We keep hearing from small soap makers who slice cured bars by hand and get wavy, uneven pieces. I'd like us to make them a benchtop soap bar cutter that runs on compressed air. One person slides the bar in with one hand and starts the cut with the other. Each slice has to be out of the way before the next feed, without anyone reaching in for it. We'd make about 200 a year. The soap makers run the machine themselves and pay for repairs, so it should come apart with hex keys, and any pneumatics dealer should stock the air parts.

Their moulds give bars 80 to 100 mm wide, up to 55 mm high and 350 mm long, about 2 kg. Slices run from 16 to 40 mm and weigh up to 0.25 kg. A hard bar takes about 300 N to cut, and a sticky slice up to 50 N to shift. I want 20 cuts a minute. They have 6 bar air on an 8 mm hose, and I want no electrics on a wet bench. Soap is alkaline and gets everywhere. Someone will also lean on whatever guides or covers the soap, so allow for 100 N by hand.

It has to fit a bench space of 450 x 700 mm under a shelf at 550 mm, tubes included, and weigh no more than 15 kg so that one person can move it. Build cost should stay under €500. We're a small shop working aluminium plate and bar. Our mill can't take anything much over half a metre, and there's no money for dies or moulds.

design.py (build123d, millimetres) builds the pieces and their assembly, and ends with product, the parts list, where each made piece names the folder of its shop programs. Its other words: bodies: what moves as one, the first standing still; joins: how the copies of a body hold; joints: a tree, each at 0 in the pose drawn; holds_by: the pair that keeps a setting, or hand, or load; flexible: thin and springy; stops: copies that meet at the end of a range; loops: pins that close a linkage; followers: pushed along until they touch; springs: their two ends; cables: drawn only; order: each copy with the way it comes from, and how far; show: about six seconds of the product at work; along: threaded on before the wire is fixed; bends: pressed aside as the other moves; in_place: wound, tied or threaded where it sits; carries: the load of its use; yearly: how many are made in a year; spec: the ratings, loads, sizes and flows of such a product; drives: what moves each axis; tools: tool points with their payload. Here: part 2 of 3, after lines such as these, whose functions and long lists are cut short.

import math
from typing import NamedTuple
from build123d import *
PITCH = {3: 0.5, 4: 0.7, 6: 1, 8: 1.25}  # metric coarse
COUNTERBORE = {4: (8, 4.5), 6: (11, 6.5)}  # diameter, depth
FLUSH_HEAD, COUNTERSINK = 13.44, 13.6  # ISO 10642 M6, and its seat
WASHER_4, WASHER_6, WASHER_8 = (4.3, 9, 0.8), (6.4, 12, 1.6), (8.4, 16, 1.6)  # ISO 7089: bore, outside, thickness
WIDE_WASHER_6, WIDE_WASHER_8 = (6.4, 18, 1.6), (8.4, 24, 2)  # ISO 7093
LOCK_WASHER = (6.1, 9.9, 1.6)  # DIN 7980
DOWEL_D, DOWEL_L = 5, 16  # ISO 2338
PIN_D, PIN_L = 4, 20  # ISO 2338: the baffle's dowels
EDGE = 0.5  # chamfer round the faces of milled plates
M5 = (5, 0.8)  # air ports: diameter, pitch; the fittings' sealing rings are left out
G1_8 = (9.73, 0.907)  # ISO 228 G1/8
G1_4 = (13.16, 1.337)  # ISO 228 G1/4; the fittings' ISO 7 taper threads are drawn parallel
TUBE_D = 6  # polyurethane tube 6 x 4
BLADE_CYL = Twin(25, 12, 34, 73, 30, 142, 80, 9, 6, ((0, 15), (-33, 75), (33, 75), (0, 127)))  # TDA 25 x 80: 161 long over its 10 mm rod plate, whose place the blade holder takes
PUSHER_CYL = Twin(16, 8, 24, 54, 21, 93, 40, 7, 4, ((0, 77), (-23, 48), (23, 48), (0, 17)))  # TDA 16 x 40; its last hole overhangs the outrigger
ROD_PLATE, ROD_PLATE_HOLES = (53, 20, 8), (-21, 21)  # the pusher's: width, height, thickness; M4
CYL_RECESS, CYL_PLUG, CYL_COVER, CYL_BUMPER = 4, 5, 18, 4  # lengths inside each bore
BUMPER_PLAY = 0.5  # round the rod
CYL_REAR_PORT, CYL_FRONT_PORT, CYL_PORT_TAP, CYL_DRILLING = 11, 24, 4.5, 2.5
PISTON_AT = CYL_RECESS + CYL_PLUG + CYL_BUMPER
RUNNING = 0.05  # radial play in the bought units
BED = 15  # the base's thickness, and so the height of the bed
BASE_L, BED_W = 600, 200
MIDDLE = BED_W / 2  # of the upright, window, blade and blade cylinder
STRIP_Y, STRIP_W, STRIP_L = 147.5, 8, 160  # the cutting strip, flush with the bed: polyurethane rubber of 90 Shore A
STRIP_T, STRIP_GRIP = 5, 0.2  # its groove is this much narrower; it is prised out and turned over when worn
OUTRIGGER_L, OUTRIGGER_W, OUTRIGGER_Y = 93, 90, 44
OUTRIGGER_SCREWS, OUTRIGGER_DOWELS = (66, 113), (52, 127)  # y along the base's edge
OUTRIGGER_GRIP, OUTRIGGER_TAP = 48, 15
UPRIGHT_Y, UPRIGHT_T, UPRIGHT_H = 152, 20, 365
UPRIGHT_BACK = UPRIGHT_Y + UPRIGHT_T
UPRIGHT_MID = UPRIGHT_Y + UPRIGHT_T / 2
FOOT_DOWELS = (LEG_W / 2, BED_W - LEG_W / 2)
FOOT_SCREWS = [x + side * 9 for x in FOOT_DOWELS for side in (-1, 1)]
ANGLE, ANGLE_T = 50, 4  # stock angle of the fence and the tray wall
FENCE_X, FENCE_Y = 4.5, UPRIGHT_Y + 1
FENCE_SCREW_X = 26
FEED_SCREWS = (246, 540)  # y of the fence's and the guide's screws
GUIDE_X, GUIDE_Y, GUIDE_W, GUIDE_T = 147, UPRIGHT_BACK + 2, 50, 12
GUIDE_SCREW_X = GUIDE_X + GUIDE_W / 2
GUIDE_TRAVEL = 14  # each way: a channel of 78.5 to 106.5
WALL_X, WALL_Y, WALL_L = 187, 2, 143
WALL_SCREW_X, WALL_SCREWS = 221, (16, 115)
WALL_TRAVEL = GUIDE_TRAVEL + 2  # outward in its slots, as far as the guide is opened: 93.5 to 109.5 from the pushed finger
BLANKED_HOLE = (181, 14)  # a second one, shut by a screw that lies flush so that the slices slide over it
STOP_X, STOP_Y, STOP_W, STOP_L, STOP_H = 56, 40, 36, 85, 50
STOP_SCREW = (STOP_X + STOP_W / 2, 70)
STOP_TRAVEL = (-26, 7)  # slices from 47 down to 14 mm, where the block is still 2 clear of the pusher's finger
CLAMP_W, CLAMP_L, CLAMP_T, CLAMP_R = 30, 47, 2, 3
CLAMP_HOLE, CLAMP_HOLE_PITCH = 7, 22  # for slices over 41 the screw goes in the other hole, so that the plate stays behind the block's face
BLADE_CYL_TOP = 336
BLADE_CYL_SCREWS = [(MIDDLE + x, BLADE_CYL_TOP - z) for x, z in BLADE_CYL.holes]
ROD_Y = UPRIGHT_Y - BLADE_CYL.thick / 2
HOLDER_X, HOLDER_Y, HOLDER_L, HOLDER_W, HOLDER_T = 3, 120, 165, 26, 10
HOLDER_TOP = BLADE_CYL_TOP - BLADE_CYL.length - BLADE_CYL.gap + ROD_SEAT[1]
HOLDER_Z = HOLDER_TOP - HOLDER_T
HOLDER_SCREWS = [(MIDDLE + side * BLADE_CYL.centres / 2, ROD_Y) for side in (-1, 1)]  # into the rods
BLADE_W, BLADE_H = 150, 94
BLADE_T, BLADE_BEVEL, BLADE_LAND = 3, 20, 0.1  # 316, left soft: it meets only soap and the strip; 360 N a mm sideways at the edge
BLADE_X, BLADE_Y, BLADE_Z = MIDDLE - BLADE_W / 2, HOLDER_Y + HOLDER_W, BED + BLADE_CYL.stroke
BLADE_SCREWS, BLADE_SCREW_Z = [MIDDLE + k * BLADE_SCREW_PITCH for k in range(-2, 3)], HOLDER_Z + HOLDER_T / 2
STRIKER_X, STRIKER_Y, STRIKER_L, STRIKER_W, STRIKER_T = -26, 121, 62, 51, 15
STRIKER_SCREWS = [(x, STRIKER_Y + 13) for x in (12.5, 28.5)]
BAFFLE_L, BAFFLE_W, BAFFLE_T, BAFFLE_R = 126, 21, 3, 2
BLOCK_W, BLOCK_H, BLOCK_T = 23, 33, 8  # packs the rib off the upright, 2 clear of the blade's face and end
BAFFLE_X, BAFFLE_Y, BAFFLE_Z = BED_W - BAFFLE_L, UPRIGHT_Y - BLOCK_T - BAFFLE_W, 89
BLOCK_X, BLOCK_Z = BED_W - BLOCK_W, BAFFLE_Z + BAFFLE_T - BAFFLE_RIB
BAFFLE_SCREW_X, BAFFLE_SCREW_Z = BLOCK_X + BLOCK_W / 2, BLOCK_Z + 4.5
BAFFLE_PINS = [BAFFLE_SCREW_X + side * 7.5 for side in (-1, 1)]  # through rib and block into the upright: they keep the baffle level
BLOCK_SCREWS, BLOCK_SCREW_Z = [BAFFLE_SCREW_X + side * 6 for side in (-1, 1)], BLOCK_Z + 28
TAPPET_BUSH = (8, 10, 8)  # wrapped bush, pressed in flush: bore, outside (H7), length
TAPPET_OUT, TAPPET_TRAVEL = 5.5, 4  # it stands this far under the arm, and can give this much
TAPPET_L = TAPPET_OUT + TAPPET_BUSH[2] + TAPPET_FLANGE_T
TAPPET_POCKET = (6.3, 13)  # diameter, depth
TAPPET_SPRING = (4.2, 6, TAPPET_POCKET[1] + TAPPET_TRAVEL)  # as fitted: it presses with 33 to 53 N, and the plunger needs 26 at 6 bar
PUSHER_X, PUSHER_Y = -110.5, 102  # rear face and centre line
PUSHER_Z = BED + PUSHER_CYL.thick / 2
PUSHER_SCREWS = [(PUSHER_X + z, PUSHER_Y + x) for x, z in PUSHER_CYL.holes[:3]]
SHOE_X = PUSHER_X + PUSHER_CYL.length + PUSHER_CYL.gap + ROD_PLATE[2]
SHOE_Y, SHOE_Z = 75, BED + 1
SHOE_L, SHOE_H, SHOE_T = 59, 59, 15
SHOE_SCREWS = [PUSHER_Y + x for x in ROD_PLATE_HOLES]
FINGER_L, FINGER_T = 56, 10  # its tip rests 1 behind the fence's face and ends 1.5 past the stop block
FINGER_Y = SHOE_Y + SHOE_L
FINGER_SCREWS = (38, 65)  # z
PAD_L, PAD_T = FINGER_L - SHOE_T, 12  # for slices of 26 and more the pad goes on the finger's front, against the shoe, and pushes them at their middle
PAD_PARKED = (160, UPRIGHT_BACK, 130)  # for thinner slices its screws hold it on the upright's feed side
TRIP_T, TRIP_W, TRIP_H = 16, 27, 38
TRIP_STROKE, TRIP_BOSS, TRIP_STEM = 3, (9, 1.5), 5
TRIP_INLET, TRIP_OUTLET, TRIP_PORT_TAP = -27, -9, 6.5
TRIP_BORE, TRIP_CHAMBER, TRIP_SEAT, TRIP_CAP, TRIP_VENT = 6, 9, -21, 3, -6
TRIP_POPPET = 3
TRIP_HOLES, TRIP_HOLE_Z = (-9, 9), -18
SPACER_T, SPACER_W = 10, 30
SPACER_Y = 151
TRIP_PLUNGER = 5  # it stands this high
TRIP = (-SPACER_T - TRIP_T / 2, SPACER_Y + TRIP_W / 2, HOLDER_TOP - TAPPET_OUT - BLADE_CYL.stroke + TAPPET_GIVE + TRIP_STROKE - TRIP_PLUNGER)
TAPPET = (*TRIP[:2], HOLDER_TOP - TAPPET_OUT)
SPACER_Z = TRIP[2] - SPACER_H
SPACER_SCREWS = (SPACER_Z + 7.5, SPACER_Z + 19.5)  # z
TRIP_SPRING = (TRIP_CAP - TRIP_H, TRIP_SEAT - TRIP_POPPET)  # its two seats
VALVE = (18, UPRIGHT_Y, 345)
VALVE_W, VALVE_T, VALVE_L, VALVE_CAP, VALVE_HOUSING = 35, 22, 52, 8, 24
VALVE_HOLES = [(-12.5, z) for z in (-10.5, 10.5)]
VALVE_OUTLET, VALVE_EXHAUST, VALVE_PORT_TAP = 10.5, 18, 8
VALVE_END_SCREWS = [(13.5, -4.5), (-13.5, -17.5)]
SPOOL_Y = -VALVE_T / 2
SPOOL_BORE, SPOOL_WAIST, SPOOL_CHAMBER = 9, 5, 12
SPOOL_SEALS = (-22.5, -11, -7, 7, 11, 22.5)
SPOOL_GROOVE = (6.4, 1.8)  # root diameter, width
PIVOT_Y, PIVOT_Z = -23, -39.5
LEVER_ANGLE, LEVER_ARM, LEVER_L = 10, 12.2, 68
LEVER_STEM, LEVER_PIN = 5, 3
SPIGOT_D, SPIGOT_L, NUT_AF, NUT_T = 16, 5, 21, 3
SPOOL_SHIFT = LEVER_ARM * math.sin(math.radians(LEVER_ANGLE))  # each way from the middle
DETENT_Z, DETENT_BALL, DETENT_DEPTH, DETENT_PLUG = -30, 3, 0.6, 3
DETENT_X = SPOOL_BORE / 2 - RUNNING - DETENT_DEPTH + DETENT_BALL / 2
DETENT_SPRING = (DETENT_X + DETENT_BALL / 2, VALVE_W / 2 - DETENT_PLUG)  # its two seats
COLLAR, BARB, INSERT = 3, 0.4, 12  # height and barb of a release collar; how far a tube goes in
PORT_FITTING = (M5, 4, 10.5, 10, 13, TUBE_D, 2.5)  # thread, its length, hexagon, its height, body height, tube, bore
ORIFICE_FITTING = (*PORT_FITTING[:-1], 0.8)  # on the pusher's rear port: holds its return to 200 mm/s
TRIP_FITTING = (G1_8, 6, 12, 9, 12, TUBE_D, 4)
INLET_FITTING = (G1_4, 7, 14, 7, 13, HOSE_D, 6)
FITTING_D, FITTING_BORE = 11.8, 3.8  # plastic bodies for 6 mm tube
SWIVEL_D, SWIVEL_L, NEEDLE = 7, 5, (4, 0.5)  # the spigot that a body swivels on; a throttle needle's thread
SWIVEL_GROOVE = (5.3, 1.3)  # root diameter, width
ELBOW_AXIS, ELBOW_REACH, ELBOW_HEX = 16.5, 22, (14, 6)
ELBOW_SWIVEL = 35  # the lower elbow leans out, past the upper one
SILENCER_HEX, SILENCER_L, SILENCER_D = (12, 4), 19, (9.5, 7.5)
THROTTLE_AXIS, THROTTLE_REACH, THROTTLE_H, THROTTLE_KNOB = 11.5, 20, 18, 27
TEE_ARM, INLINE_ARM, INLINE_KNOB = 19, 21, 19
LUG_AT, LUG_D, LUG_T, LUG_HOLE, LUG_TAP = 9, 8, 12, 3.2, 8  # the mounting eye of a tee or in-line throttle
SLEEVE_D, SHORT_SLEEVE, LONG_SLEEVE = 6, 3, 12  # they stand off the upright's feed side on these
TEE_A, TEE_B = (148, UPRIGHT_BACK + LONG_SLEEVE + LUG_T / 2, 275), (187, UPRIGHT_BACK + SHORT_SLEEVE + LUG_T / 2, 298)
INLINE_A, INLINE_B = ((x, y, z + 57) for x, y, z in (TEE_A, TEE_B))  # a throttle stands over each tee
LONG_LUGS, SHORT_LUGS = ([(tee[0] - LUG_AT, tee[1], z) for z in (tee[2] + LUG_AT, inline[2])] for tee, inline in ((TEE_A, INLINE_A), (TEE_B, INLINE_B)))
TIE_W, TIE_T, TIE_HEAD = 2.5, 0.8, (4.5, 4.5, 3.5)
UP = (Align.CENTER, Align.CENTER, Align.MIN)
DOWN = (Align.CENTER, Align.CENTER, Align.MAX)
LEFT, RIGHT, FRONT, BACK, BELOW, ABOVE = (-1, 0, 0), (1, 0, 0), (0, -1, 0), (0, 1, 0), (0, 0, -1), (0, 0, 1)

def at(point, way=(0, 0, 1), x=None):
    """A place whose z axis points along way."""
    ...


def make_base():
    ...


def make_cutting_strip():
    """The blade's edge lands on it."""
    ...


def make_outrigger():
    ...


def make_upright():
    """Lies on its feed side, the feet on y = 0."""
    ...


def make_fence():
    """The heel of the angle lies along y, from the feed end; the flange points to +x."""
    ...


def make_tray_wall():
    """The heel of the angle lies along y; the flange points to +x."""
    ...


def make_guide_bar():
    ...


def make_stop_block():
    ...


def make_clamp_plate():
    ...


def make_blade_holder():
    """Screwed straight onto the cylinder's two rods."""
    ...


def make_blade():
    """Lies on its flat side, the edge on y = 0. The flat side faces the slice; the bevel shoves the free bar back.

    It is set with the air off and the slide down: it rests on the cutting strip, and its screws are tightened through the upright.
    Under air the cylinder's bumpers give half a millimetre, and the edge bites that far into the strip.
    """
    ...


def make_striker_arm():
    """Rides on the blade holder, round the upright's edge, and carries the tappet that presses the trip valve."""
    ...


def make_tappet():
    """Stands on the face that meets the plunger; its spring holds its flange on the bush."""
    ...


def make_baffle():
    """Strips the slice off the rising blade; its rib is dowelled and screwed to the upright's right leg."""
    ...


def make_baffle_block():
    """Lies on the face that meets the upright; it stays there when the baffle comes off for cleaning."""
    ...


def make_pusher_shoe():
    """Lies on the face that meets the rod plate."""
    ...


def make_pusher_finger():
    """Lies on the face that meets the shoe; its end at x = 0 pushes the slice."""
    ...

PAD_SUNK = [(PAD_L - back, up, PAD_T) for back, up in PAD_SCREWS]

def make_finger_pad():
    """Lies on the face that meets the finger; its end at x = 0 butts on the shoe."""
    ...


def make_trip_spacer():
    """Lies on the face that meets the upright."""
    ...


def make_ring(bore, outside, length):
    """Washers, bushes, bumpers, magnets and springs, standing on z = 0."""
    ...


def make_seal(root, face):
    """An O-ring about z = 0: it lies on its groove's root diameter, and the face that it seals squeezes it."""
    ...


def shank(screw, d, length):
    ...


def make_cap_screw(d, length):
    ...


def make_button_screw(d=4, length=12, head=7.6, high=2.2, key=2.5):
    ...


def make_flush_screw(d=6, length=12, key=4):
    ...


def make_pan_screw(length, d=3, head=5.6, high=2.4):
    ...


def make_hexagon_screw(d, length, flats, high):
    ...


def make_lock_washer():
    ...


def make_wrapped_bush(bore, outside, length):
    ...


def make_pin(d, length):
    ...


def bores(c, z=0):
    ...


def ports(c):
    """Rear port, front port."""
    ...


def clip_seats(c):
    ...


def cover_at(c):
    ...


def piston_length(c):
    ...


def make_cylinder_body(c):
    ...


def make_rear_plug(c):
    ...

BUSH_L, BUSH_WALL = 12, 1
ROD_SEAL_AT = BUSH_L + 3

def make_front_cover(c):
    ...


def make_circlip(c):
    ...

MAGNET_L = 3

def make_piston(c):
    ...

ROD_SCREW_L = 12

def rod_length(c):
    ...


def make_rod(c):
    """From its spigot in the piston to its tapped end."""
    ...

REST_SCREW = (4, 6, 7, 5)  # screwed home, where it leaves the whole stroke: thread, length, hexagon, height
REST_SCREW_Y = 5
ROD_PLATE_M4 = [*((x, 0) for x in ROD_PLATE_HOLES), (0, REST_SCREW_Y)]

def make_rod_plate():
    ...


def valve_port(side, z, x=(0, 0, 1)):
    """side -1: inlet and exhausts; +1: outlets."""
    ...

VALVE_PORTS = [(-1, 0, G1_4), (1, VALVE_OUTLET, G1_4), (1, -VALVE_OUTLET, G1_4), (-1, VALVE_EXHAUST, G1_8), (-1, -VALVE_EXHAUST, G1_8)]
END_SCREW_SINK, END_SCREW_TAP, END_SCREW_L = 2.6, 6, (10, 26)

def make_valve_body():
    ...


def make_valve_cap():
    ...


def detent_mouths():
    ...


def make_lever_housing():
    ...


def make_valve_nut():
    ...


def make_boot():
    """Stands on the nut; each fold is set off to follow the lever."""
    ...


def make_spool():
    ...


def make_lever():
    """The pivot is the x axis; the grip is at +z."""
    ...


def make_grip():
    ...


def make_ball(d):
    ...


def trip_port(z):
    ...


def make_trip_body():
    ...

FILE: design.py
TRIP_LAND = (-5.8, -3.4)  # the stem's land: its seal has passed the vent after 2.4 of the stroke
TRIP_SEAL = (4.2, TRIP_BORE, 1.2)
TRIP_SEAT_SEAL = (3, TRIP_CHAMBER - 1, 1)


def make_trip_plunger():
    with BuildPart() as plunger:
        with Locations((0, 0, TRIP_PLUNGER)):
            Cylinder(TRIP_STEM / 2, TRIP_PLUNGER - TRIP_LAND[1], align=DOWN)
            chamfer(plunger.faces().sort_by(Axis.Z)[-1].edges(), EDGE)
            Cylinder(TRIP_SEAT_SEAL[0] / 2, TRIP_PLUNGER - TRIP_SPRING[1], align=DOWN)
        with Locations((0, 0, TRIP_LAND[0])):
            Cylinder(TRIP_BORE / 2 - RUNNING, TRIP_LAND[1] - TRIP_LAND[0], align=UP)
        with Locations((0, 0, (sum(TRIP_LAND) - TRIP_SEAL[2]) / 2)):
            add(make_ring(*TRIP_SEAL), mode=Mode.SUBTRACT)
        with Locations((0, 0, TRIP_SPRING[1])):  # poppet, and the pin that guides the spring and ends the stroke
            Cylinder(TRIP_BORE / 2 + 0.5, TRIP_POPPET - TRIP_SEAT_SEAL[2], align=UP)
            Cylinder(TRIP_SEAT_SEAL[0] / 2, TRIP_SPRING[1] - TRIP_SPRING[0] - TRIP_STROKE, align=DOWN)
    return plunger.part


# ================================================================ bought: fittings
def collar_seat(tube):
    """The socket for a tube, with the step that the collar's barb hooks behind."""
    CounterBoreHole(tube / 2 + 0.1, tube / 2 + 1, COLLAR + 2, INSERT - COLLAR)
    with Locations((0, 0, -COLLAR)):
        Cylinder(tube / 2 + 1 + BARB, 2, align=DOWN, mode=Mode.SUBTRACT)


def make_fitting(thread, thread_l, flats, hex_h, high, tube, bore):
    """Straight push-in fitting: seats on z = 0, the tube goes in from +z."""
    with BuildPart() as fitting:
        with BuildSketch():
            RegularPolygon(flats / 2, 6, major_radius=False)
        extrude(amount=hex_h)
        Cylinder(flats / 2 - 0.1, high, align=UP)
        shank(fitting, thread[0], thread_l)
        Hole(bore / 2)
        with Locations((0, 0, high)):
            collar_seat(tube)
    return fitting.part


def make_collar(high, tube):
    with BuildPart() as collar:
        with Locations((0, 0, high + COLLAR)):
            Cylinder(tube / 2 + 2.8, COLLAR - 1, align=DOWN)
            fillet(collar.faces().sort_by(Axis.Z)[-1].edges(), 0.6)
            Cylinder(tube / 2 + 1, 2 * COLLAR, align=DOWN)
        with Locations((0, 0, high - COLLAR)):
            Cylinder(tube / 2 + 1 + BARB, 1, align=DOWN)
        Hole(tube / 2 + 0.1, 2 * high)
    return collar.part


def arms(places, reach):
    """Push-in sockets of a plastic fitting, each with its release collar."""
    with Locations(*places):
        Cylinder(FITTING_D / 2, reach - COLLAR, align=UP)
        Cylinder(TUBE_D / 2 + 1, reach, align=UP)
        with Locations((0, 0, reach)):
            Cylinder(FITTING_D / 2, COLLAR - 1, align=DOWN)


def arm_bores(places, reach):
    with Locations(*places):
        Cylinder(FITTING_BORE / 2, reach, align=UP, mode=Mode.SUBTRACT)
        with Locations((0, 0, reach)):
            Hole(TUBE_D / 2 + 0.1, INSERT)


def lug(z):
    with Locations(at((-LUG_AT, 0, z), BACK)):
        Cylinder(LUG_D / 2, LUG_T)
        Hole(LUG_HOLE / 2, LUG_T)


def make_stud(thread, thread_l, flats, high, bore, spigot=0):
    """A plastic body is pressed over the spigot."""
    with BuildPart() as stud:
        with BuildSketch():
            RegularPolygon(flats / 2, 6, major_radius=False)
        extrude(amount=high)
        shank(stud, thread[0], thread_l)
        if spigot:
            Cylinder(SWIVEL_D / 2, high + spigot, align=UP)
            with Locations((0, 0, high + (spigot - SWIVEL_GROOVE[1]) / 2)):
                add(make_ring(SWIVEL_GROOVE[0], SWIVEL_D + 1, SWIVEL_GROOVE[1]), mode=Mode.SUBTRACT)
        Hole(bore / 2)
    return stud.part


def make_elbow():
    """Swivels on its stud; the tube goes in from +x."""
    arm = [at((0, 0, ELBOW_AXIS), (1, 0, 0))]
    with BuildPart() as elbow:
        with Locations((0, 0, ELBOW_HEX[1])):
            Cylinder(FITTING_D / 2 + 0.1, ELBOW_AXIS - ELBOW_HEX[1] + FITTING_D / 2 + 0.6, align=UP)
        fillet(elbow.faces().sort_by(Axis.Z)[-1].edges(), 3)
        arms(arm, ELBOW_REACH)
        Cylinder(FITTING_BORE / 2 + 0.2, ELBOW_AXIS + FITTING_BORE / 2 + 0.5, align=UP, mode=Mode.SUBTRACT)
        Cylinder(SWIVEL_D / 2, ELBOW_HEX[1] + SWIVEL_L, align=UP, mode=Mode.SUBTRACT)
        arm_bores(arm, ELBOW_REACH)
    return elbow.part


THROTTLE_HEX = (8, 3)


def make_throttle():
    """Meter-out throttle on a port; the tube goes in from +x."""
    with BuildPart() as throttle:
        with Locations((0, 0, THROTTLE_HEX[1])):
            Cylinder(FITTING_D / 2 + 0.1, THROTTLE_H - THROTTLE_HEX[1], align=UP)
        with Locations(at((0, 0, THROTTLE_AXIS), (1, 0, 0))):
            Cylinder(FITTING_D / 2, THROTTLE_REACH - COLLAR, align=UP)
            Cylinder(FITTING_BORE / 2, THROTTLE_REACH, align=UP, mode=Mode.SUBTRACT)
            with Locations((0, 0, THROTTLE_REACH - COLLAR)):
                collar_seat(TUBE_D)
        Hole(NEEDLE[0] / 2)
        Cylinder(SWIVEL_D / 2, THROTTLE_HEX[1] + SWIVEL_L, align=UP, mode=Mode.SUBTRACT)
    return throttle.part


def make_needle(seat, top, tip):
    """A throttle's needle with its lock nut and knurled knob; tip, seat and top are heights."""
    with BuildPart() as needle:
        with BuildSketch(Plane.XY.offset(seat)):
            RegularPolygon(3.5, 6, major_radius=False)
        extrude(amount=3)
        with Locations((0, 0, top)):
            Cylinder(3, 3.5, align=DOWN)
            Cylinder(NEEDLE[0] / 2, top - seat + NEEDLE[0], align=DOWN)
        with Locations((0, 0, tip)):
            Cone(0.3, 1, seat - NEEDLE[0] - tip, align=UP)
    return needle.part


def make_inline_throttle():
    """The tubes go in from +z and -z; the needle stands at +y."""
    both = [at((0, 0, 0), (0, 0, way)) for way in (1, -1)]
    with BuildPart() as throttle:
        arms(both, INLINE_ARM)
        with Locations(at((0, 0, 0), (0, 1, 0))):
            Cylinder(FITTING_D / 2 - 1, INLINE_KNOB / 2, align=UP)
            Cylinder(NEEDLE[0] / 2, INLINE_KNOB, align=UP, mode=Mode.SUBTRACT)
        arm_bores(both, INLINE_ARM)
        lug(0)
    return throttle.part


def make_tee():
    """The run lies along x; the branch points up."""
    three = [at((0, 0, 0), way) for way in ((1, 0, 0), (-1, 0, 0), (0, 0, 1))]
    with BuildPart() as tee:
        Box(FITTING_D + 1, FITTING_D + 1, FITTING_D + 1)
        fillet(tee.edges(), 3)
        arms(three, TEE_ARM)
        Box(FITTING_BORE + 1, FITTING_BORE + 1, FITTING_BORE + 1, mode=Mode.SUBTRACT)
        arm_bores(three, TEE_ARM)
        lug(LUG_AT)
    return tee.part


def make_silencer():
    """Brass stud with a cone of sintered bronze."""
    flats, high = SILENCER_HEX
    with BuildPart() as silencer:
        add(make_stud(G1_8, 6, flats, high, 5))
        with Locations((0, 0, high)):
            Cone(SILENCER_D[0] / 2, SILENCER_D[1] / 2, SILENCER_L - high, align=UP)
            fillet(silencer.faces().sort_by(Axis.Z)[-1].edges(), 1)
            Cylinder(5 / 2, SILENCER_L - high - 2, align=UP, mode=Mode.SUBTRACT)
    return silencer.part


def make_tie():
    """Drawn tight round two tubes that run along z, side by side in x."""
    with BuildPart() as tie:
        with BuildSketch():
            SlotCenterToCenter(TUBE_D, TUBE_D + 2 * TIE_T)
            SlotCenterToCenter(TUBE_D, TUBE_D, mode=Mode.SUBTRACT)
        extrude(amount=TIE_W / 2, both=True)
        with Locations((TUBE_D + TIE_T / 2, 0, 0)):
            Box(TIE_HEAD[2], TIE_HEAD[0], TIE_HEAD[1], align=(Align.MIN, Align.CENTER, Align.CENTER))
        fillet(tie.faces().sort_by(Axis.X)[-1].edges(), TIE_T)
    return tie.part


# ================================================================ places
blade_cyl = at((MIDDLE, UPRIGHT_Y, BLADE_CYL_TOP), (0, 0, -1), (1, 0, 0))
pusher_cyl = at((PUSHER_X, PUSHER_Y, BED), (1, 0, 0), (0, 1, 0))
valve, trip = Location(VALVE), Location(TRIP)
lever = valve * Location((0, PIVOT_Y, PIVOT_Z), (90 - LEVER_ANGLE, 0, 0))
spool = valve * Location((0, SPOOL_Y, -SPOOL_SHIFT))
detents = [valve * at((0, SPOOL_Y, DETENT_Z), (side, 0, 0)) for side in (-1, 1)]
valve_face = valve * at((0, -VALVE_T, PIVOT_Z), (0, -1, 0), (1, 0, 0))
inlet = valve * valve_port(-1, 0, (0, 1, 0))
silencers = [valve * valve_port(-1, side * VALVE_EXHAUST, (0, 1, 0)) for side in (1, -1)]
outlets = [valve * valve_port(1, side * VALVE_OUTLET, (0, 1, 0)) for side in (1, -1)]  # A, B
elbows = [outlet * Rot(0, 0, 90 + swivel) for outlet, swivel in zip(outlets, (0, ELBOW_SWIVEL))]
port_fittings = [blade_cyl * port for port in ports(BLADE_CYL)]
orifice = pusher_cyl * ports(PUSHER_CYL)[0]
throttle = pusher_cyl * ports(PUSHER_CYL)[1] * Rot(0, 0, 180)
trip_fittings = [trip * trip_port(z) for z in (TRIP_INLET, TRIP_OUTLET)]
pusher_plate = pusher_cyl * Location((0, PUSHER_CYL.thick / 2, PUSHER_CYL.length + PUSHER_CYL.gap))
tappet, parked_pad = Location(TAPPET), at(PAD_PARKED, BACK, LEFT)


def in_bores(place, c, *heights):
    return [place * Location(point) for z in heights for point in bores(c, z)]


# ================================================================ tubes
def mouth(place, reach):
    """Where a tube leaves a socket, and the way it points."""
    return (place * Pos(0, 0, reach)).position, place.z_axis.direction


def socket(point, way, reach):
    return mouth(at(point, way), reach)


def side_arm(place, high, reach):
    return mouth(place * at((0, 0, high), (1, 0, 0)), reach)


PORT_MOUTH, TRIP_MOUTH = PORT_FITTING[4] + COLLAR, TRIP_FITTING[4] + COLLAR
ROUTES = {  # from a socket, through points, to a socket
    "outlet A to throttle A": (side_arm(elbows[0], ELBOW_AXIS, ELBOW_REACH),
                               [(42, 135, 415), (43, 143, 445), (58, 157, 464), (86, 172, 459), (104, 181, 446), (124, 189, 421), (143, 190, 382)],
                               socket(INLINE_A, (0, 0, 1), INLINE_ARM)),
    "outlet B to throttle B": (side_arm(elbows[1], ELBOW_AXIS, ELBOW_REACH),
                               [(48, 122, 374), (44, 127, 397), (41, 129, 416), (40, 136, 450), (60, 152, 467), (88, 167, 471), (121, 174, 454), (151, 178, 430),
                                (181, 182, 396)],
                               socket(INLINE_B, (0, 0, 1), INLINE_ARM)),
    "throttle A to tee A": (socket(INLINE_A, (0, 0, -1), INLINE_ARM), [], socket(TEE_A, (0, 0, 1), TEE_ARM)),
    "throttle B to tee B": (socket(INLINE_B, (0, 0, -1), INLINE_ARM), [], socket(TEE_B, (0, 0, 1), TEE_ARM)),
    "tee A to blade down": (socket(TEE_A, (1, 0, 0), TEE_ARM),
                            [(199, 196, 286), (224, 199, 311), (251, 192, 326), (275, 181, 320), (289, 171, 300), (288, 159, 285), (275, 146, 276), (244, 137, 281),
                             (210, 136, 298), (180, 137, 316)],
                            mouth(port_fittings[0], PORT_MOUTH)),
    "tee B to blade up": (socket(TEE_B, (1, 0, 0), TEE_ARM),
                          [(251, 186, 315), (274, 181, 310), (284, 173, 297), (283, 164, 280), (267, 154, 258), (230, 144, 236), (183, 139, 222)],
                          mouth(port_fittings[1], PORT_MOUTH)),
    "tee A to trip valve": (socket(TEE_A, (-1, 0, 0), TEE_ARM),
                            [(92, 201, 287), (58, 218, 289), (40, 231, 274), (23, 246, 261), (7, 266, 239), (-2, 269, 212), (-2, 258, 168), (-10, 246, 122),
                             (-14, 231, 94), (-16, 213, 79)],
                            mouth(trip_fittings[0], TRIP_MOUTH)),
    "tee B to pusher in": (socket(TEE_B, (-1, 0, 0), TEE_ARM),
                           [(100, 185, 288), (53, 214, 278), (34, 227, 272), (18, 243, 263), (2, 262, 243), (-7, 266, 214), (-10, 258, 173), (-15, 243, 124),
                            (-30, 240, 98), (-51, 238, 84), (-83, 232, 69), (-103, 208, 55), (-107, 183, 41), (-99, 162, 33), (-80, 146, 27)],
                           side_arm(throttle, THROTTLE_AXIS, THROTTLE_REACH)),
    "trip valve to pusher out": (mouth(trip_fittings[1], TRIP_MOUTH),
                                 [(-21, 211, 90), (-32, 230, 86), (-49, 238, 78), (-81, 232, 63), (-103, 212, 49), (-107, 185, 35), (-103, 165, 28)],
                                 mouth(orifice, PORT_MOUTH)),
}
TIES = [  # the tube and point at the tie's head, then those of the other tube
    (("outlet B to throttle B", 2), ("outlet A to throttle A", 0)), (("outlet B to throttle B", 4), ("outlet A to throttle A", 2)),
    (("tee A to blade down", 4), ("tee B to blade up", 2)),
    (("tee A to trip valve", 3), ("tee B to pusher in", 3)), (("tee A to trip valve", 5), ("tee B to pusher in", 5)),
    (("tee A to trip valve", 7), ("tee B to pusher in", 7)), (("trip valve to pusher out", 2), ("tee B to pusher in", 9)),
    (("tee B to pusher in", 10), ("trip valve to pusher out", 3)), (("trip valve to pusher out", 5), ("tee B to pusher in", 12)),
]


def way(name):
    """A tube's points with its direction at each, from the bottom of one socket to the bottom of the other."""
    (start, out), middle, (end, back) = ROUTES[name]
    points = [start, *map(Vector, middle), end]
    through = [(b, ((b - a).normalized() + (c - b).normalized()).normalized()) for a, b, c in zip(points, points[1:], points[2:])]
    return [(start - out * (INSERT - 1), out), (start, out), *through, (end, -back), (end - back * (INSERT - 1), -back)]


def tie_place(head, other):
    (a, along), (b, _) = (way(name)[k + 2] for name, k in (head, other))
    return at((a + b) / 2, along, (a - b) - along * (a - b).dot(along))


if __name__ == "__main__":
    B, P = BLADE_CYL, PUSHER_CYL
    m4x16, m4x20, m4x25, m4x30, m4x35 = (make_cap_screw(4, length) for length in (16, 20, 25, 30, 35))
    m6x12, m6x16, m6x20, m6x25, m6x60, m6x65 = (make_cap_screw(6, length) for length in (12, 16, 20, 25, 60, 65))
    m3x20, m3x25, m3x30, m8x20 = make_cap_screw(3, 20), make_cap_screw(3, 25), make_cap_screw(3, 30), make_cap_screw(8, 20)
    dowel, washer, wide_washer, button_screw = make_pin(DOWEL_D, DOWEL_L), make_ring(*WASHER_6), make_ring(*WIDE_WASHER_6), make_button_screw()
    pin, small_washer = make_pin(PIN_D, PIN_L), make_ring(*WASHER_4)
    fence_washers = [WASHER_8, WIDE_WASHER_8]
    stop_top = BED + STOP_H + CLAMP_T
    striker_top = HOLDER_TOP + STRIKER_T
    valve_bottom = -VALVE_L / 2 - VALVE_HOUSING

    def inside(c, place):
        """The small parts of a twin-rod cylinder, in their places."""
        cover, length = cover_at(c), piston_length(c)
        parts = {
            "plug": (make_rear_plug(c), [CYL_RECESS]),
            "cover": (make_front_cover(c), [cover]),
            "bush": (make_ring(c.rod + 2 * RUNNING, c.rod + 2 * BUSH_WALL, BUSH_L), [cover]),
            "circlip": (make_circlip(c), clip_seats(c)),
            "cover seal": (make_seal(c.bore - 3, c.bore), [CYL_RECESS + CYL_PLUG / 2, cover + CYL_PLUG / 2]),
            "rod seal": (make_seal(c.rod + 4, c.rod), [cover + ROD_SEAL_AT]),
            "bumper": (make_ring(c.rod + BUMPER_PLAY, c.rod + 4, CYL_BUMPER), [PISTON_AT - CYL_BUMPER, cover - CYL_BUMPER]),
            "piston": (make_piston(c), [PISTON_AT]),
            "piston seal": (make_seal(c.bore - 3, c.bore), [PISTON_AT + length / 4]),
            "magnet": (make_ring(c.bore - 3, c.bore - 0.4, MAGNET_L), [PISTON_AT + 0.7 * length - MAGNET_L / 2]),
            "rod": (make_rod(c), [PISTON_AT + length]),
        }
        return {name: [spot * part for spot in in_bores(place, c, *heights)] for name, (part, heights) in parts.items()}

    in_blade, in_pusher = inside(B, blade_cyl), inside(P, pusher_cyl)
    rod_screw = make_cap_screw(P.rod_thread, ROD_SCREW_L)
    spool_seal, cap_screw, housing_screw = make_seal(SPOOL_GROOVE[0], SPOOL_BORE), *map(make_pan_screw, END_SCREW_L)
    detent_ball, detent_plug = make_ball(DETENT_BALL), make_pin(4, DETENT_PLUG)
    detent_spring = make_ring(DETENT_BALL - 1, DETENT_BALL - 0.2, DETENT_SPRING[1] - DETENT_SPRING[0])
    port_fitting, port_collar = make_fitting(*PORT_FITTING), make_collar(*PORT_FITTING[4:6])
    trip_fitting, trip_collar = make_fitting(*TRIP_FITTING), make_collar(*TRIP_FITTING[4:6])
    elbow_stud, elbow = make_stud(G1_4, 7, *ELBOW_HEX, FITTING_BORE, SWIVEL_L), make_elbow()
    swivel_seal, silencer, tee, tie = make_seal(SWIVEL_GROOVE[0], SWIVEL_D), make_silencer(), make_tee(), make_tie()
    inline_throttle, inline_needle = make_inline_throttle(), make_needle(INLINE_KNOB / 2, INLINE_KNOB, 0)
    long_sleeve, short_sleeve = (make_ring(LUG_HOLE, SLEEVE_D, length) for length in (LONG_SLEEVE, SHORT_SLEEVE))

    assembly = Compound(children=[
        Location() * make_base(),  # Base-1
        Location((MIDDLE, STRIP_Y, BED - STRIP_T)) * make_cutting_strip(),  # Cutting strip-1
        Location((-OUTRIGGER_L, OUTRIGGER_Y, 0)) * make_outrigger(),  # Outrigger-1
        at((0, UPRIGHT_BACK, BED), (0, -1, 0), (1, 0, 0)) * make_upright(),  # Upright-1
        Location((FENCE_X + ANGLE, BASE_L, BED), 180) * make_fence(),  # Fence-1
        Location((GUIDE_X, GUIDE_Y, BED)) * make_guide_bar(),  # Guide bar-1
        Location((WALL_X, WALL_Y, BED)) * make_tray_wall(),  # Tray wall-1
        Location((STOP_X, STOP_Y, BED)) * make_stop_block(),  # Stop block-1
        Location((STOP_SCREW[0], STOP_SCREW[1] + CLAMP_HOLE_PITCH / 2, BED + STOP_H)) * make_clamp_plate(),  # Clamp plate-1
        Location((HOLDER_X, HOLDER_Y, HOLDER_Z)) * make_blade_holder(),  # Blade holder-1
        at((BLADE_X + BLADE_W, BLADE_Y, BLADE_Z), BACK, LEFT) * make_blade(),  # Blade-1
        Location((STRIKER_X, STRIKER_Y, HOLDER_TOP)) * make_striker_arm(),  # Striker arm-1
        tappet * make_tappet(),  # Tappet-1
        tappet * Location((0, 0, TAPPET_OUT)) * make_wrapped_bush(*TAPPET_BUSH),  # Tappet bush-1
        tappet * Location((0, 0, TAPPET_L - TAPPET_POCKET[1])) * make_ring(*TAPPET_SPRING),  # Tappet spring-1
        Location((BAFFLE_X, BAFFLE_Y, BAFFLE_Z)) * make_baffle(),  # Baffle-1
        at((BLOCK_X, UPRIGHT_Y, BLOCK_Z), FRONT, RIGHT) * make_baffle_block(),  # Baffle block-1
        at((SHOE_X, SHOE_Y, SHOE_Z), (1, 0, 0), (0, 1, 0)) * make_pusher_shoe(),  # Pusher shoe-1
        at((SHOE_X + FINGER_L, FINGER_Y, SHOE_Z), (0, 1, 0), (-1, 0, 0)) * make_pusher_finger(),  # Pusher finger-1
        parked_pad * make_finger_pad(),  # Finger pad-1
        at((0, SPACER_Y + SPACER_W, SPACER_Z), (-1, 0, 0), (0, -1, 0)) * make_trip_spacer(),  # Trip spacer-1
        *[Location((x, UPRIGHT_MID, BED - DOWEL_L / 2)) * dowel for x in FOOT_DOWELS],  # Dowel
        *[at((-DOWEL_L / 2, y, BED / 2), (1, 0, 0)) * dowel for y in OUTRIGGER_DOWELS],  # Dowel
        *[at((x, UPRIGHT_Y - PIN_L / 2, BAFFLE_SCREW_Z), BACK) * pin for x in BAFFLE_PINS],  # Baffle dowel
        *[at((x, UPRIGHT_MID, COUNTERBORE[6][1]), (0, 0, -1)) * m6x20 for x in FOOT_SCREWS],  # Foot screw
        *[at((-OUTRIGGER_GRIP, y, BED / 2), (-1, 0, 0)) * m6x60 for y in OUTRIGGER_SCREWS],  # Outrigger screw
        Location((FENCE_SCREW_X, FEED_SCREWS[0], BED + ANGLE_T)) * make_ring(*WASHER_8),  # Fence washer-1
        Location((FENCE_SCREW_X, FEED_SCREWS[1], BED + ANGLE_T)) * make_ring(*WIDE_WASHER_8),  # Wide fence washer-1
        *[Location((FENCE_SCREW_X, y, BED + ANGLE_T + under[2])) * m8x20 for y, under in zip(FEED_SCREWS, fence_washers)],  # Fence screw
        *[Location((GUIDE_SCREW_X, y, BED + GUIDE_T)) * wide_washer for y in FEED_SCREWS],  # Guide washer
        *[Location((GUIDE_SCREW_X, y, BED + GUIDE_T + WIDE_WASHER_6[2])) * m6x25 for y in FEED_SCREWS],  # Guide screw
        *[Location((WALL_SCREW_X, y, BED + ANGLE_T)) * washer for y in WALL_SCREWS],  # Washer
        *[Location((WALL_SCREW_X, y, BED + ANGLE_T + WASHER_6[2])) * m6x16 for y in WALL_SCREWS],  # Wall screw
        Location((*BLANKED_HOLE, BED - (COUNTERSINK - FLUSH_HEAD) / 2)) * make_flush_screw(),  # Blanking screw-1
        Location((*STOP_SCREW, stop_top)) * make_lock_washer(),  # Lock washer-1
        Location((*STOP_SCREW, stop_top + LOCK_WASHER[2])) * m6x65,  # Stop screw-1
        *[at((x, UPRIGHT_Y - B.thick + COUNTERBORE[4][1], z), FRONT) * m4x35 for x, z in BLADE_CYL_SCREWS],  # Cylinder screw
        *[at((x, y, HOLDER_Z + COUNTERBORE[6][1]), (0, 0, -1)) * m6x12 for x, y in HOLDER_SCREWS],  # Holder screw
        *[at((x, BLADE_Y + BLADE_T, BLADE_SCREW_Z), (0, 1, 0)) * button_screw for x in BLADE_SCREWS],  # Blade screw
        *[Location((x, y, striker_top)) * washer for x, y in STRIKER_SCREWS],  # Washer
        *[Location((x, y, striker_top + WASHER_6[2])) * m6x25 for x, y in STRIKER_SCREWS],  # Striker screw
        *[at((x, UPRIGHT_Y - BLOCK_T, BLOCK_SCREW_Z), FRONT) * m4x16 for x in BLOCK_SCREWS],  # Block screw
        at((BAFFLE_SCREW_X, UPRIGHT_Y - BLOCK_T - BAFFLE_T, BAFFLE_SCREW_Z), FRONT) * m4x20,  # Baffle screw-1
        *[Location((x, y, BED + P.thick - COUNTERBORE[4][1])) * m4x25 for x, y in PUSHER_SCREWS],  # Pusher screw
        *[at((SHOE_X + SHOE_T - COUNTERBORE[4][1], y, PUSHER_Z), (1, 0, 0)) * m4x20 for y in SHOE_SCREWS],  # Shoe screw
        *[at((SHOE_X + SHOE_T / 2, FINGER_Y + FINGER_T - COUNTERBORE[4][1], z), (0, 1, 0)) * m4x16 for z in FINGER_SCREWS],  # Finger screw
        *[parked_pad * Location((x, y, PAD_T - COUNTERBORE[4][1])) * m4x16 for x, y, _ in PAD_SUNK],  # Pad screw
        *[at((-SPACER_T, UPRIGHT_MID, z), LEFT) * small_washer for z in SPACER_SCREWS],  # Spacer washer

        *[at((-SPACER_T - WASHER_4[2], UPRIGHT_MID, z), LEFT) * m4x20 for z in SPACER_SCREWS],  # Spacer screw
        *[trip * at((-TRIP_T / 2, y, TRIP_HOLE_Z), (-1, 0, 0)) * m3x25 for y in TRIP_HOLES],  # Trip screw
        *[valve * at((x, -VALVE_T, z), (0, -1, 0)) * m4x30 for x, z in VALVE_HOLES],  # Valve screw

        blade_cyl * make_cylinder_body(B),  # Blade cylinder body-1
        *in_blade["plug"],  # Blade cylinder plug
        *in_blade["cover"],  # Blade cylinder cover
        *in_blade["bush"],  # Blade cylinder bush
        *in_blade["circlip"],  # Blade cylinder circlip
        *in_blade["cover seal"],  # Blade cylinder cover seal
        *in_blade["rod seal"],  # Blade cylinder rod seal
        *in_blade["bumper"],  # Blade cylinder bumper
        *in_blade["piston"],  # Blade cylinder piston
        *in_blade["piston seal"],  # Blade cylinder piston seal
        in_blade["magnet"][0],  # Blade cylinder magnet-1
        *in_blade["rod"],  # Blade cylinder rod

        pusher_cyl * make_cylinder_body(P),  # Pusher cylinder body-1
        *in_pusher["plug"],  # Pusher cylinder plug
        *in_pusher["cover"],  # Pusher cylinder cover
        *in_pusher["bush"],  # Pusher cylinder bush
        *in_pusher["circlip"],  # Pusher cylinder circlip
        *in_pusher["cover seal"],  # Pusher cylinder cover seal
        *in_pusher["rod seal"],  # Pusher cylinder rod seal
        *in_pusher["bumper"],  # Pusher cylinder bumper
        *in_pusher["piston"],  # Pusher cylinder piston
        *in_pusher["piston seal"],  # Pusher cylinder piston seal
        in_pusher["magnet"][0],  # Pusher cylinder magnet-1
        *in_pusher["rod"],  # Pusher cylinder rod
        *[spot * rod_screw for spot in in_bores(pusher_cyl, P, P.length + P.gap + ROD_PLATE[2] - P.rod_thread)],  # Pusher cylinder rod screw
        pusher_plate * make_rod_plate(),  # Pusher cylinder rod plate-1
        pusher_plate * at((0, REST_SCREW_Y, 0), (0, 0, -1), (1, 0, 0)) * make_hexagon_screw(*REST_SCREW),  # Pusher cylinder rest screw-1

        valve * make_valve_body(),  # Hand valve body-1
        valve * Location((0, 0, VALVE_L / 2)) * make_valve_cap(),  # Hand valve cap-1
        valve * make_lever_housing(),  # Hand valve housing-1
        *[valve * Location((x, y, VALVE_L / 2 + VALVE_CAP - END_SCREW_SINK)) * cap_screw for x, y in VALVE_END_SCREWS],  # Hand valve cap screw
        *[valve * at((x, y, valve_bottom + END_SCREW_SINK), (0, 0, -1)) * housing_screw for x, y in VALVE_END_SCREWS],  # Hand valve housing screw
        valve_face * make_valve_nut(),  # Hand valve nut-1
        valve_face * Location((0, 0, NUT_T)) * make_boot(),  # Hand valve boot-1
        valve * at((1 - SPIGOT_D / 2, PIVOT_Y, PIVOT_Z), (1, 0, 0)) * make_pin(LEVER_PIN, SPIGOT_D - 2),  # Hand valve pivot pin-1
        lever * make_lever(),  # Hand valve lever-1
        lever * make_grip(),  # Hand valve grip-1
        spool * make_spool(),  # Hand valve spool-1
        *[spool * Location((0, 0, z)) * spool_seal for z in SPOOL_SEALS],  # Hand valve spool seal
        *[side * Location((0, 0, DETENT_X)) * detent_ball for side in detents],  # Hand valve detent ball
        *[side * Location((0, 0, DETENT_SPRING[0])) * detent_spring for side in detents],  # Hand valve detent spring
        *[side * Location((0, 0, DETENT_SPRING[1])) * detent_plug for side in detents],  # Hand valve detent plug

        trip * make_trip_body(),  # Trip valve body-1
        trip * Location((0, 0, -TRIP_H)) * make_pin(TRIP_CHAMBER, TRIP_CAP),  # Trip valve cap-1
        trip * make_trip_plunger(),  # Trip valve plunger-1
        trip * Location((0, 0, sum(TRIP_LAND) / 2)) * make_seal(*TRIP_SEAL[:2]),  # Trip valve stem seal-1
        trip * Location((0, 0, TRIP_SEAT - TRIP_SEAT_SEAL[2])) * make_ring(*TRIP_SEAT_SEAL),  # Trip valve seat seal-1
        trip * Location((0, 0, TRIP_SPRING[0])) * make_ring(TRIP_STEM, TRIP_BORE, TRIP_SPRING[1] - TRIP_SPRING[0]),  # Trip valve spring-1

        inlet * make_fitting(*INLET_FITTING),  # Inlet fitting-1
        inlet * make_collar(*INLET_FITTING[4:6]),  # Inlet collar-1
        *[place * silencer for place in silencers],  # Silencer
        *[place * elbow_stud for place in outlets],  # Elbow stud
        *[place * Location((0, 0, ELBOW_HEX[1] + SWIVEL_L / 2)) * swivel_seal for place in outlets],  # Elbow seal
        *[place * elbow for place in elbows],  # Elbow
        *[place * port_fitting for place in port_fittings],  # Port fitting
        *[place * port_collar for place in port_fittings],  # Port collar
        orifice * make_fitting(*ORIFICE_FITTING),  # Orifice fitting-1
        orifice * port_collar,  # Orifice collar-1
        *[place * trip_fitting for place in trip_fittings],  # Trip fitting
        *[place * trip_collar for place in trip_fittings],  # Trip collar
        throttle * make_stud(M5, 4, *THROTTLE_HEX, CYL_DRILLING, SWIVEL_L),  # Throttle stud-1
        throttle * Location((0, 0, THROTTLE_HEX[1] + SWIVEL_L / 2)) * swivel_seal,  # Throttle seal-1
        throttle * make_throttle(),  # Throttle-1
        throttle * make_needle(THROTTLE_H, THROTTLE_KNOB, THROTTLE_HEX[1] + SWIVEL_L - 1),  # Throttle needle-1
        throttle * at((0, 0, THROTTLE_AXIS), (1, 0, 0)) * make_collar(THROTTLE_REACH - COLLAR, TUBE_D),  # Throttle collar-1
        *[Location(point) * inline_throttle for point in (INLINE_A, INLINE_B)],  # In-line throttle
        *[at(point, BACK) * inline_needle for point in (INLINE_A, INLINE_B)],  # In-line throttle needle
        *[Location(point) * tee for point in (TEE_A, TEE_B)],  # Tee
        *[at((x, UPRIGHT_BACK, z), BACK) * long_sleeve for x, _, z in LONG_LUGS],  # Long sleeve
        *[at((x, UPRIGHT_BACK, z), BACK) * short_sleeve for x, _, z in SHORT_LUGS],  # Short sleeve
        *[at((x, y + LUG_T / 2, z), BACK) * m3x30 for x, y, z in LONG_LUGS],  # Long lug screw
        *[at((x, y + LUG_T / 2, z), BACK) * m3x20 for x, y, z in SHORT_LUGS],  # Short lug screw
        *[tie_place(*pair) * tie for pair in TIES],  # Cable tie
    ])


# ================================================================ product
def some(name, count):
    return [f"{name}-{k + 1}" for k in range(count)]


def made(folder, material="aluminium 6061-T6", finish="#dcdac8 paint"):  # an epoxy coat, masked at holes and joints
    return {"folder": folder, "material": material, "finish": finish}


def standard(name):
    return {"bought": name, "finish": "stainless steel"}


def thread(size, place, depth, male=False):
    """A thread that starts at a place and runs against its z axis."""
    return {"male": male, "d": size[0], "pitch": size[1], "from": tuple(place.position), "to": tuple((place * Pos(0, 0, -depth)).position)}


def unit(bought, prefix, parts):
    """The pieces of one bought unit, from {name: (material, finish, grams[, threads])}."""
    return {f"{prefix} {name}".strip(): {"bought": bought, "material": part[0], "finish": part[1], "grams": part[2], **({"threads": part[3]} if part[3:] else {})}
            for name, part in parts.items()}


def listed(prefix, counts):
    return [copy for name, count in counts.items() for copy in some(f"{prefix} {name}", count)]


def cylinder(c, prefix, bought, grams):
    looks = {
        "body": ("aluminium", "aluminium"), "plug": ("aluminium", "aluminium"), "cover": ("aluminium", "aluminium"), "bush": ("bronze", "bronze"),
        "circlip": ("spring steel", "blackened steel"), "cover seal": NITRILE, "rod seal": NITRILE, "bumper": ("polyurethane", "yellow plastic"),
        "piston": ("aluminium", "aluminium"), "piston seal": NITRILE, "magnet": ("bonded ferrite", "dark grey plastic"), "rod": ("steel", "chrome"),
        "rod screw": ("steel", "blackened steel"), "rod plate": ("steel", "blackened steel"), "rest screw": ("steel", "zinc steel")}
    parts = {name: (*look, weight) for (name, look), weight in zip(looks.items(), grams)}
    parts["body"] += ([thread(M5, port, CYL_PORT_TAP) for port in ports(c)],)
    parts["rod"] += ([thread((c.rod_thread, PITCH[c.rod_thread]), Pos(0, 0, rod_length(c)), ROD_SCREW_L)],)
    if "rod plate" in parts:
        parts["rod screw"] += ([thread((c.rod_thread, PITCH[c.rod_thread]), Location(), ROD_SCREW_L, True)],)
        parts["rod plate"] += ([thread(M4, Pos(x, y, ROD_PLATE[2]), ROD_PLATE[2]) for x, y in ROD_PLATE_M4],)
        parts["rest screw"] += ([thread(M4, Location(), REST_SCREW[1], True)],)
    return unit(bought, prefix, parts)


def fitting(bought, prefix, sizes, grams):
    return unit(bought, prefix, {"fitting": (*NICKEL, grams, [thread(sizes[0], Location(), sizes[1], True)]), "collar": (*BLACK, 0.3)})


def needle_thread(seat, male=False):
    return [thread(NEEDLE, Pos(0, 0, seat), NEEDLE[0], male)]


def put(copies, way=(0, 0, 1), travel=80):
    return {"put": [copies] if isinstance(copies, str) else copies, "from": way, "travel": travel}


def valve_point(place, depth):
    return tuple((place * Pos(0, 0, depth)).position)


NITRILE, NICKEL, BLACK, BRASS = ("rubber NBR", "black rubber"), ("brass", "nickel"), ("acetal", "black plastic"), ("brass", "brass")
M3, M4, SPIGOT_THREAD, TRIP_THREAD = (3, PITCH[3]), (4, PITCH[4]), (SPIGOT_D, 1), (TRIP_CHAMBER, 0.75)
CYL_FIXED = {"body": 1, "plug": 2, "cover": 2, "bush": 2, "circlip": 4, "cover seal": 4, "rod seal": 2, "bumper": 4}
CYL_MOVING = {"piston": 2, "piston seal": 2, "magnet": 1, "rod": 2}
BLADE_RODS = listed("Blade cylinder", CYL_MOVING)
PUSHER_RODS = listed("Pusher cylinder", {**CYL_MOVING, "rod screw": 2, "rod plate": 1, "rest screw": 1})
LEVER, SPOOL = listed("Hand valve", {"lever": 1, "grip": 1}), listed("Hand valve", {"spool": 1, "spool seal": 6})
HAND_VALVE = LEVER + SPOOL + listed("Hand valve", {"body": 1, "cap": 1, "housing": 1, "cap screw": 2, "housing screw": 2, "nut": 1, "boot": 1, "pivot pin": 1,
                                                   "detent ball": 2, "detent spring": 2, "detent plug": 2})
PLUNGER = listed("Trip valve", {"plunger": 1, "stem seal": 1, "seat seal": 1})
TRIP_VALVE = PLUNGER + listed("Trip valve", {"body": 1, "cap": 1, "spring": 1})
BAR = 6
LEVER_THROW = 2 * LEVER_ANGLE
PUSH = {c: round(2 * math.pi / 4 * c.bore ** 2 * BAR / 10) for c in (BLADE_CYL, PUSHER_CYL)}  # N, before friction
USEFUL = 0.7
ANODISED = "anodised aluminium"  # undyed, on what the soap slides on

product = {
    "name": "Pneumatic soap bar cutter",
    "yearly": 200,
    "pieces": {
        "Base": made("base", finish=ANODISED),
        "Cutting strip": made("cutting_strip", "rubber", "#d6d08c plastic"),
        "Outrigger": made("outrigger"),
        "Upright": made("upright"),
        "Fence": made("fence", "aluminium 6063-T6", ANODISED),
        "Guide bar": made("guide_bar", finish=ANODISED),
        "Tray wall": made("tray_wall", "aluminium 6063-T6", ANODISED),
        "Stop block": made("stop_block", "acetal (POM)", "#e4e2d2 plastic"),
        "Clamp plate": made("clamp_plate", "stainless steel 304", "stainless steel"),
        "Blade holder": made("blade_holder"),
        "Blade": made("blade", "stainless steel 316", "stainless steel"),
        "Striker arm": made("striker_arm"),
        "Tappet": made("tappet", "stainless steel 303", "stainless steel"),
        "Baffle": made("baffle", "stainless steel 304", "stainless steel"),
        "Baffle block": made("baffle_block"),
        "Pusher shoe": made("pusher_shoe"),
        "Pusher finger": made("pusher_finger", finish=ANODISED),
        "Finger pad": made("finger_pad", finish=ANODISED),
        "Trip spacer": made("trip_spacer"),
        "Dowel": standard("ISO2338 5x16"),
        "Baffle dowel": standard("ISO2338 4x20"),
        "Tappet bush": {"bought": "wrapped composite bush 8 x 10 x 8", "material": "mild steel strip with sintered bronze and PTFE lining", "finish": "tin-plated steel", "grams": 1.7},
        "Tappet spring": {"bought": "compression spring, wire 0.9, outside 6, free length 23.5, 10 active coils, ends ground, 5 N/mm",
                          "material": "spring steel", "finish": "zinc steel", "grams": 1},
        "Foot screw": standard("ISO4762 M6x20"),
        "Outrigger screw": standard("ISO4762 M6x60"),
        "Fence washer": standard("ISO7089 M8"),
        "Wide fence washer": {**standard("large or penny washer ISO7093 M8, 24 x 2, stainless"), "material": "stainless steel", "grams": 6.2},
        "Fence screw": standard("ISO4762 M8x20"),
        "Guide washer": {**standard("large or penny washer ISO7093 M6, 18 x 1.6, stainless"), "material": "stainless steel", "grams": 2.8},
        "Guide screw": standard("ISO4762 M6x25"),
        "Washer": standard("ISO7089 M6"),
        "Wall screw": standard("ISO4762 M6x16"),
        "Blanking screw": standard("ISO10642 M6x12"),
        "Lock washer": {**standard("spring lock washer M6, DIN 7980, square section, 6.1 x 9.9 x 1.6"), "material": "stainless steel", "grams": 0.5},
        "Stop screw": standard("ISO4762 M6x65"),
        "Cylinder screw": standard("ISO4762 M4x35"),
        "Holder screw": standard("ISO4762 M6x12"),
        "Blade screw": standard("ISO7380 M4x12"),
        "Striker screw": standard("ISO4762 M6x25"),
        "Block screw": standard("ISO4762 M4x16"),
        "Baffle screw": standard("ISO4762 M4x20"),
        "Pusher screw": standard("ISO4762 M4x25"),
        "Shoe screw": standard("ISO4762 M4x20"),
        "Finger screw": standard("ISO4762 M4x16"),
        "Pad screw": standard("ISO4762 M4x16"),
        "Spacer washer": standard("ISO7089 M4"),
        "Spacer screw": standard("ISO4762 M4x20"),
        "Trip screw": standard("ISO4762 M3x25"),
        "Valve screw": standard("ISO4762 M4x30"),
        "Long lug screw": standard("ISO4762 M3x30"),
        "Short lug screw": standard("ISO4762 M3x20"),
        "Long sleeve": {"bought": "spacer sleeve 3.2 x 6 x 12, aluminium", "material": "aluminium", "finish": "aluminium", "grams": 0.7},
        "Short sleeve": {"bought": "spacer sleeve 3.2 x 6 x 3, aluminium", "material": "aluminium", "finish": "aluminium", "grams": 0.2},
        **cylinder(BLADE_CYL, "Blade cylinder", "twin-rod air cylinder TDA 25 x 80, double acting, 589 N at 6 bar",
                   (430, 6, 16, 4, 0.8, 0.3, 0.3, 0.4, 18, 0.4, 1, 114)),
        **cylinder(PUSHER_CYL, "Pusher cylinder", "twin-rod air cylinder TDA 16 x 40, double acting, 241 N at 6 bar",
                   (170, 2.4, 6, 3, 0.5, 0.2, 0.2, 0.3, 5, 0.2, 0.7, 30, 2, 60, 2)),
        **unit("hand lever air valve 5/2, 4H210-08 pattern, G1/4, detented, 8 bar", "Hand valve", {
            "body": ("aluminium", "#dcdac8 paint", 78, [
                *(thread(size, valve_port(side, z), VALVE_PORT_TAP) for side, z, size in VALVE_PORTS),
                *(thread(M3, at((x, y, end * VALVE_L / 2), (0, 0, end)), END_SCREW_TAP) for x, y in VALVE_END_SCREWS for end in (-1, 1))]),
            "cap": (*BLACK, 8),
            "housing": ("aluminium", "black paint", 42, [*(thread(M4, place, DETENT_PLUG) for place in detent_mouths()),
                                                         thread(SPIGOT_THREAD, at((0, -VALVE_T, PIVOT_Z), BACK), SPIGOT_L, True)]),
            "cap screw": ("steel", "zinc steel", 0.9, [thread(M3, Location(), END_SCREW_L[0], True)]),
            "housing screw": ("steel", "zinc steel", 1.8, [thread(M3, Location(), END_SCREW_L[1], True)]),
            "nut": ("steel", "blackened steel", 4, [thread(SPIGOT_THREAD, Pos(0, 0, NUT_T), NUT_T)]),
            "boot": (*NITRILE, 1.5), "pivot pin": ("steel", "steel", 0.8), "lever": ("steel", "zinc steel", 7), "grip": (*BLACK, 12),
            "spool": ("aluminium", "aluminium", 8), "spool seal": (*NITRILE, 0.1),
            "detent ball": ("steel", "chrome", 0.1), "detent spring": ("spring steel", "steel", 0.1),
            "detent plug": ("steel", "blackened steel", 0.2, [thread(M4, Pos(0, 0, DETENT_PLUG), DETENT_PLUG, True)])}),
        **unit("plunger air valve 3/2, normally closed, S3B-06 pattern, G1/8, 8 bar", "Trip valve", {
            "body": ("aluminium", "aluminium", 36, [*(thread(G1_8, trip_port(z), TRIP_PORT_TAP) for z in (TRIP_INLET, TRIP_OUTLET)),
                                                    thread(TRIP_THREAD, at((0, 0, -TRIP_H), BELOW), TRIP_CAP + 1)]),
            "cap": (*BRASS, 1.5, [thread(TRIP_THREAD, Pos(0, 0, TRIP_CAP), TRIP_CAP, True)]),
            "plunger": (*BRASS, 4), "stem seal": (*NITRILE, 0.1), "seat seal": (*NITRILE, 0.1), "spring": ("spring steel", "steel", 0.3)}),
        **fitting("push-in pneumatic fitting R1/4 taper thread with sealant, 8 mm tube, short, 10 bar", "Inlet", INLET_FITTING, 17),
        **fitting("push-in pneumatic fitting M5 with sealing ring, 6 mm tube, short, 10 bar", "Port", PORT_FITTING, 7),
        **fitting("push-in pneumatic fitting M5 with sealing ring and 0.8 mm fixed orifice, 6 mm tube, 10 bar", "Orifice", ORIFICE_FITTING, 7),
        **fitting("push-in pneumatic fitting R1/8 taper thread with sealant, 6 mm tube, short, 10 bar", "Trip", TRIP_FITTING, 10),
        "Silencer": {"bought": "sintered bronze air silencer G1/8", "material": "brass", "finish": "brass", "grams": 10, "threads": [thread(G1_8, Location(), 6, True)]},
        **unit("push-in elbow R1/4 taper thread with sealant, 6 mm tube, compact, swivelling, 10 bar", "Elbow", {
            "stud": (*NICKEL, 15, [thread(G1_4, Location(), 7, True)]), "seal": (*NITRILE, 0.1), "": (*BLACK, 4)}),
        **unit("push-in meter-out air throttle M5 with sealing ring, 6 mm tube, 10 bar", "Throttle", {
            "stud": (*NICKEL, 2, [thread(M5, Location(), 4, True)]), "seal": (*NITRILE, 0.1), "collar": ("acetal", "blue plastic", 0.3),
            "": (*BLACK, 3, needle_thread(THROTTLE_H)), "needle": (*BRASS, 2, needle_thread(THROTTLE_H, True))}),
        **unit("push-in in-line one-way air throttle, 6 mm tube, 10 bar", "In-line throttle", {
            "": (*BLACK, 8, [thread(NEEDLE, at((0, INLINE_KNOB / 2, 0), BACK), NEEDLE[0])]), "needle": (*NICKEL, 2, needle_thread(INLINE_KNOB / 2, True))}),
        "Tee": {"bought": "push-in union tee, 6 mm tube, 10 bar", "material": "acetal", "finish": "black plastic", "grams": 7},
        "Cable tie": {"bought": "cable tie 2.5 x 100, nylon, 80 N", "material": "pa66", "finish": "white plastic", "grams": 0.2, "flexible": True},
    },
    "bodies": {
        "frame": ["Base-1"],
        "blade slide": [*BLADE_RODS, "Blade holder-1", "Blade-1", "Striker arm-1", *some("Holder screw", 2), *some("Blade screw", 5), *some("Striker screw", 2),
                        "Washer-3", "Washer-4", "Tappet bush-1", "Tappet spring-1"],
        "tappet": ["Tappet-1"],
        "pusher slide": [*PUSHER_RODS, "Pusher shoe-1", "Pusher finger-1", *some("Shoe screw", 2), *some("Finger screw", 2)],
        "guide": ["Guide bar-1"],
        "wall": ["Tray wall-1"],
        "stop": ["Stop block-1"],
        "lever": LEVER,
        "spool": SPOOL,
        "left detent": ["Hand valve detent ball-1"],
        "right detent": ["Hand valve detent ball-2"],
        "plunger": PLUNGER,
    },
    # Every screw on the two slides and on the blade cylinder, but the blade's and the pad's, goes in with medium thread locker; they are listed as plain screws
    "joins": [
        *([dowel, "Base-1", "press"] for dowel in some("Dowel", 4)),
        *([dowel, "Upright-1", "press"] for dowel in some("Baffle dowel", 2)),
        ["Cutting strip-1", "Base-1", "press"],
        ["Tappet bush-1", "Striker arm-1", "press"],
        *([*pair, "press"] for name in ("Blade cylinder", "Pusher cylinder") for inner, outer in (("rod", "piston"), ("bush", "cover"))
          for pair in zip(some(f"{name} {inner}", 2), some(f"{name} {outer}", 2))),
        ["Hand valve lever-1", "Hand valve grip-1", "press"],
        ["Hand valve housing-1", "Hand valve boot-1", "press"],
        *([*pair, "press"] for pair in zip(some("Elbow stud", 2), some("Elbow", 2))),
        ["Throttle stud-1", "Throttle-1", "press"],
    ],
    "joints": [
        {"name": "blade", "type": "slide", "on": "frame", "moves": "blade slide", "at": (MIDDLE, ROD_Y, BLADE_CYL_TOP - BLADE_CYL.length), "axis": BELOW, "range": [0, BLADE_CYL.stroke]},
        {"name": "pusher", "type": "slide", "on": "frame", "moves": "pusher slide", "at": (PUSHER_X + PUSHER_CYL.length, PUSHER_Y, PUSHER_Z), "axis": RIGHT, "range": [0, PUSHER_CYL.stroke]},
        # The three settings slide only with their screws slackened (5 N m when tight), which have no joint of their own
        {"name": "width", "type": "slide", "on": "frame", "moves": "guide", "at": (GUIDE_SCREW_X, sum(FEED_SCREWS) / 2, BED), "axis": RIGHT, "range": [-GUIDE_TRAVEL, GUIDE_TRAVEL],
         "holds_by": ["Guide washer-1", "Guide bar-1"]},
        {"name": "wall", "type": "slide", "on": "frame", "moves": "wall", "at": (WALL_SCREW_X, sum(WALL_SCREWS) / 2, BED), "axis": RIGHT, "range": [0, WALL_TRAVEL],
         "holds_by": ["Washer-1", "Tray wall-1"]},
        {"name": "thickness", "type": "slide", "on": "frame", "moves": "stop", "at": (*STOP_SCREW, BED), "axis": BACK, "range": STOP_TRAVEL, "holds_by": ["Clamp plate-1", "Stop block-1"]},
        {"name": "lever", "type": "hinge", "on": "frame", "moves": "lever", "at": tuple(lever.position), "axis": RIGHT, "range": [0, LEVER_THROW],
         "holds_by": ["Hand valve detent ball-1", "Hand valve spool-1"]},
        {"name": "spool", "type": "slide", "on": "frame", "moves": "spool", "at": tuple(spool.position), "axis": (0, 0, 1), "range": [0, 2 * SPOOL_SHIFT]},
        *({"name": name, "type": "slide", "on": "frame", "moves": name, "at": valve_point(side, DETENT_X), "axis": tuple(side.z_axis.direction), "range": [0, DETENT_DEPTH]}
          for name, side in zip(("left detent", "right detent"), detents)),
        {"name": "trip", "type": "slide", "on": "frame", "moves": "plunger", "at": TRIP, "axis": BELOW, "range": [0, TRIP_STROKE]},
        {"name": "tappet", "type": "slide", "on": "blade slide", "moves": "tappet", "at": valve_point(tappet, TAPPET_OUT), "axis": ABOVE, "range": [0, TAPPET_TRAVEL]},
    ],
    "loops": [{"between": ["spool", "lever"], "type": "slot", "at": valve_point(lever, -LEVER_ARM), "axis": RIGHT, "along": BACK}],
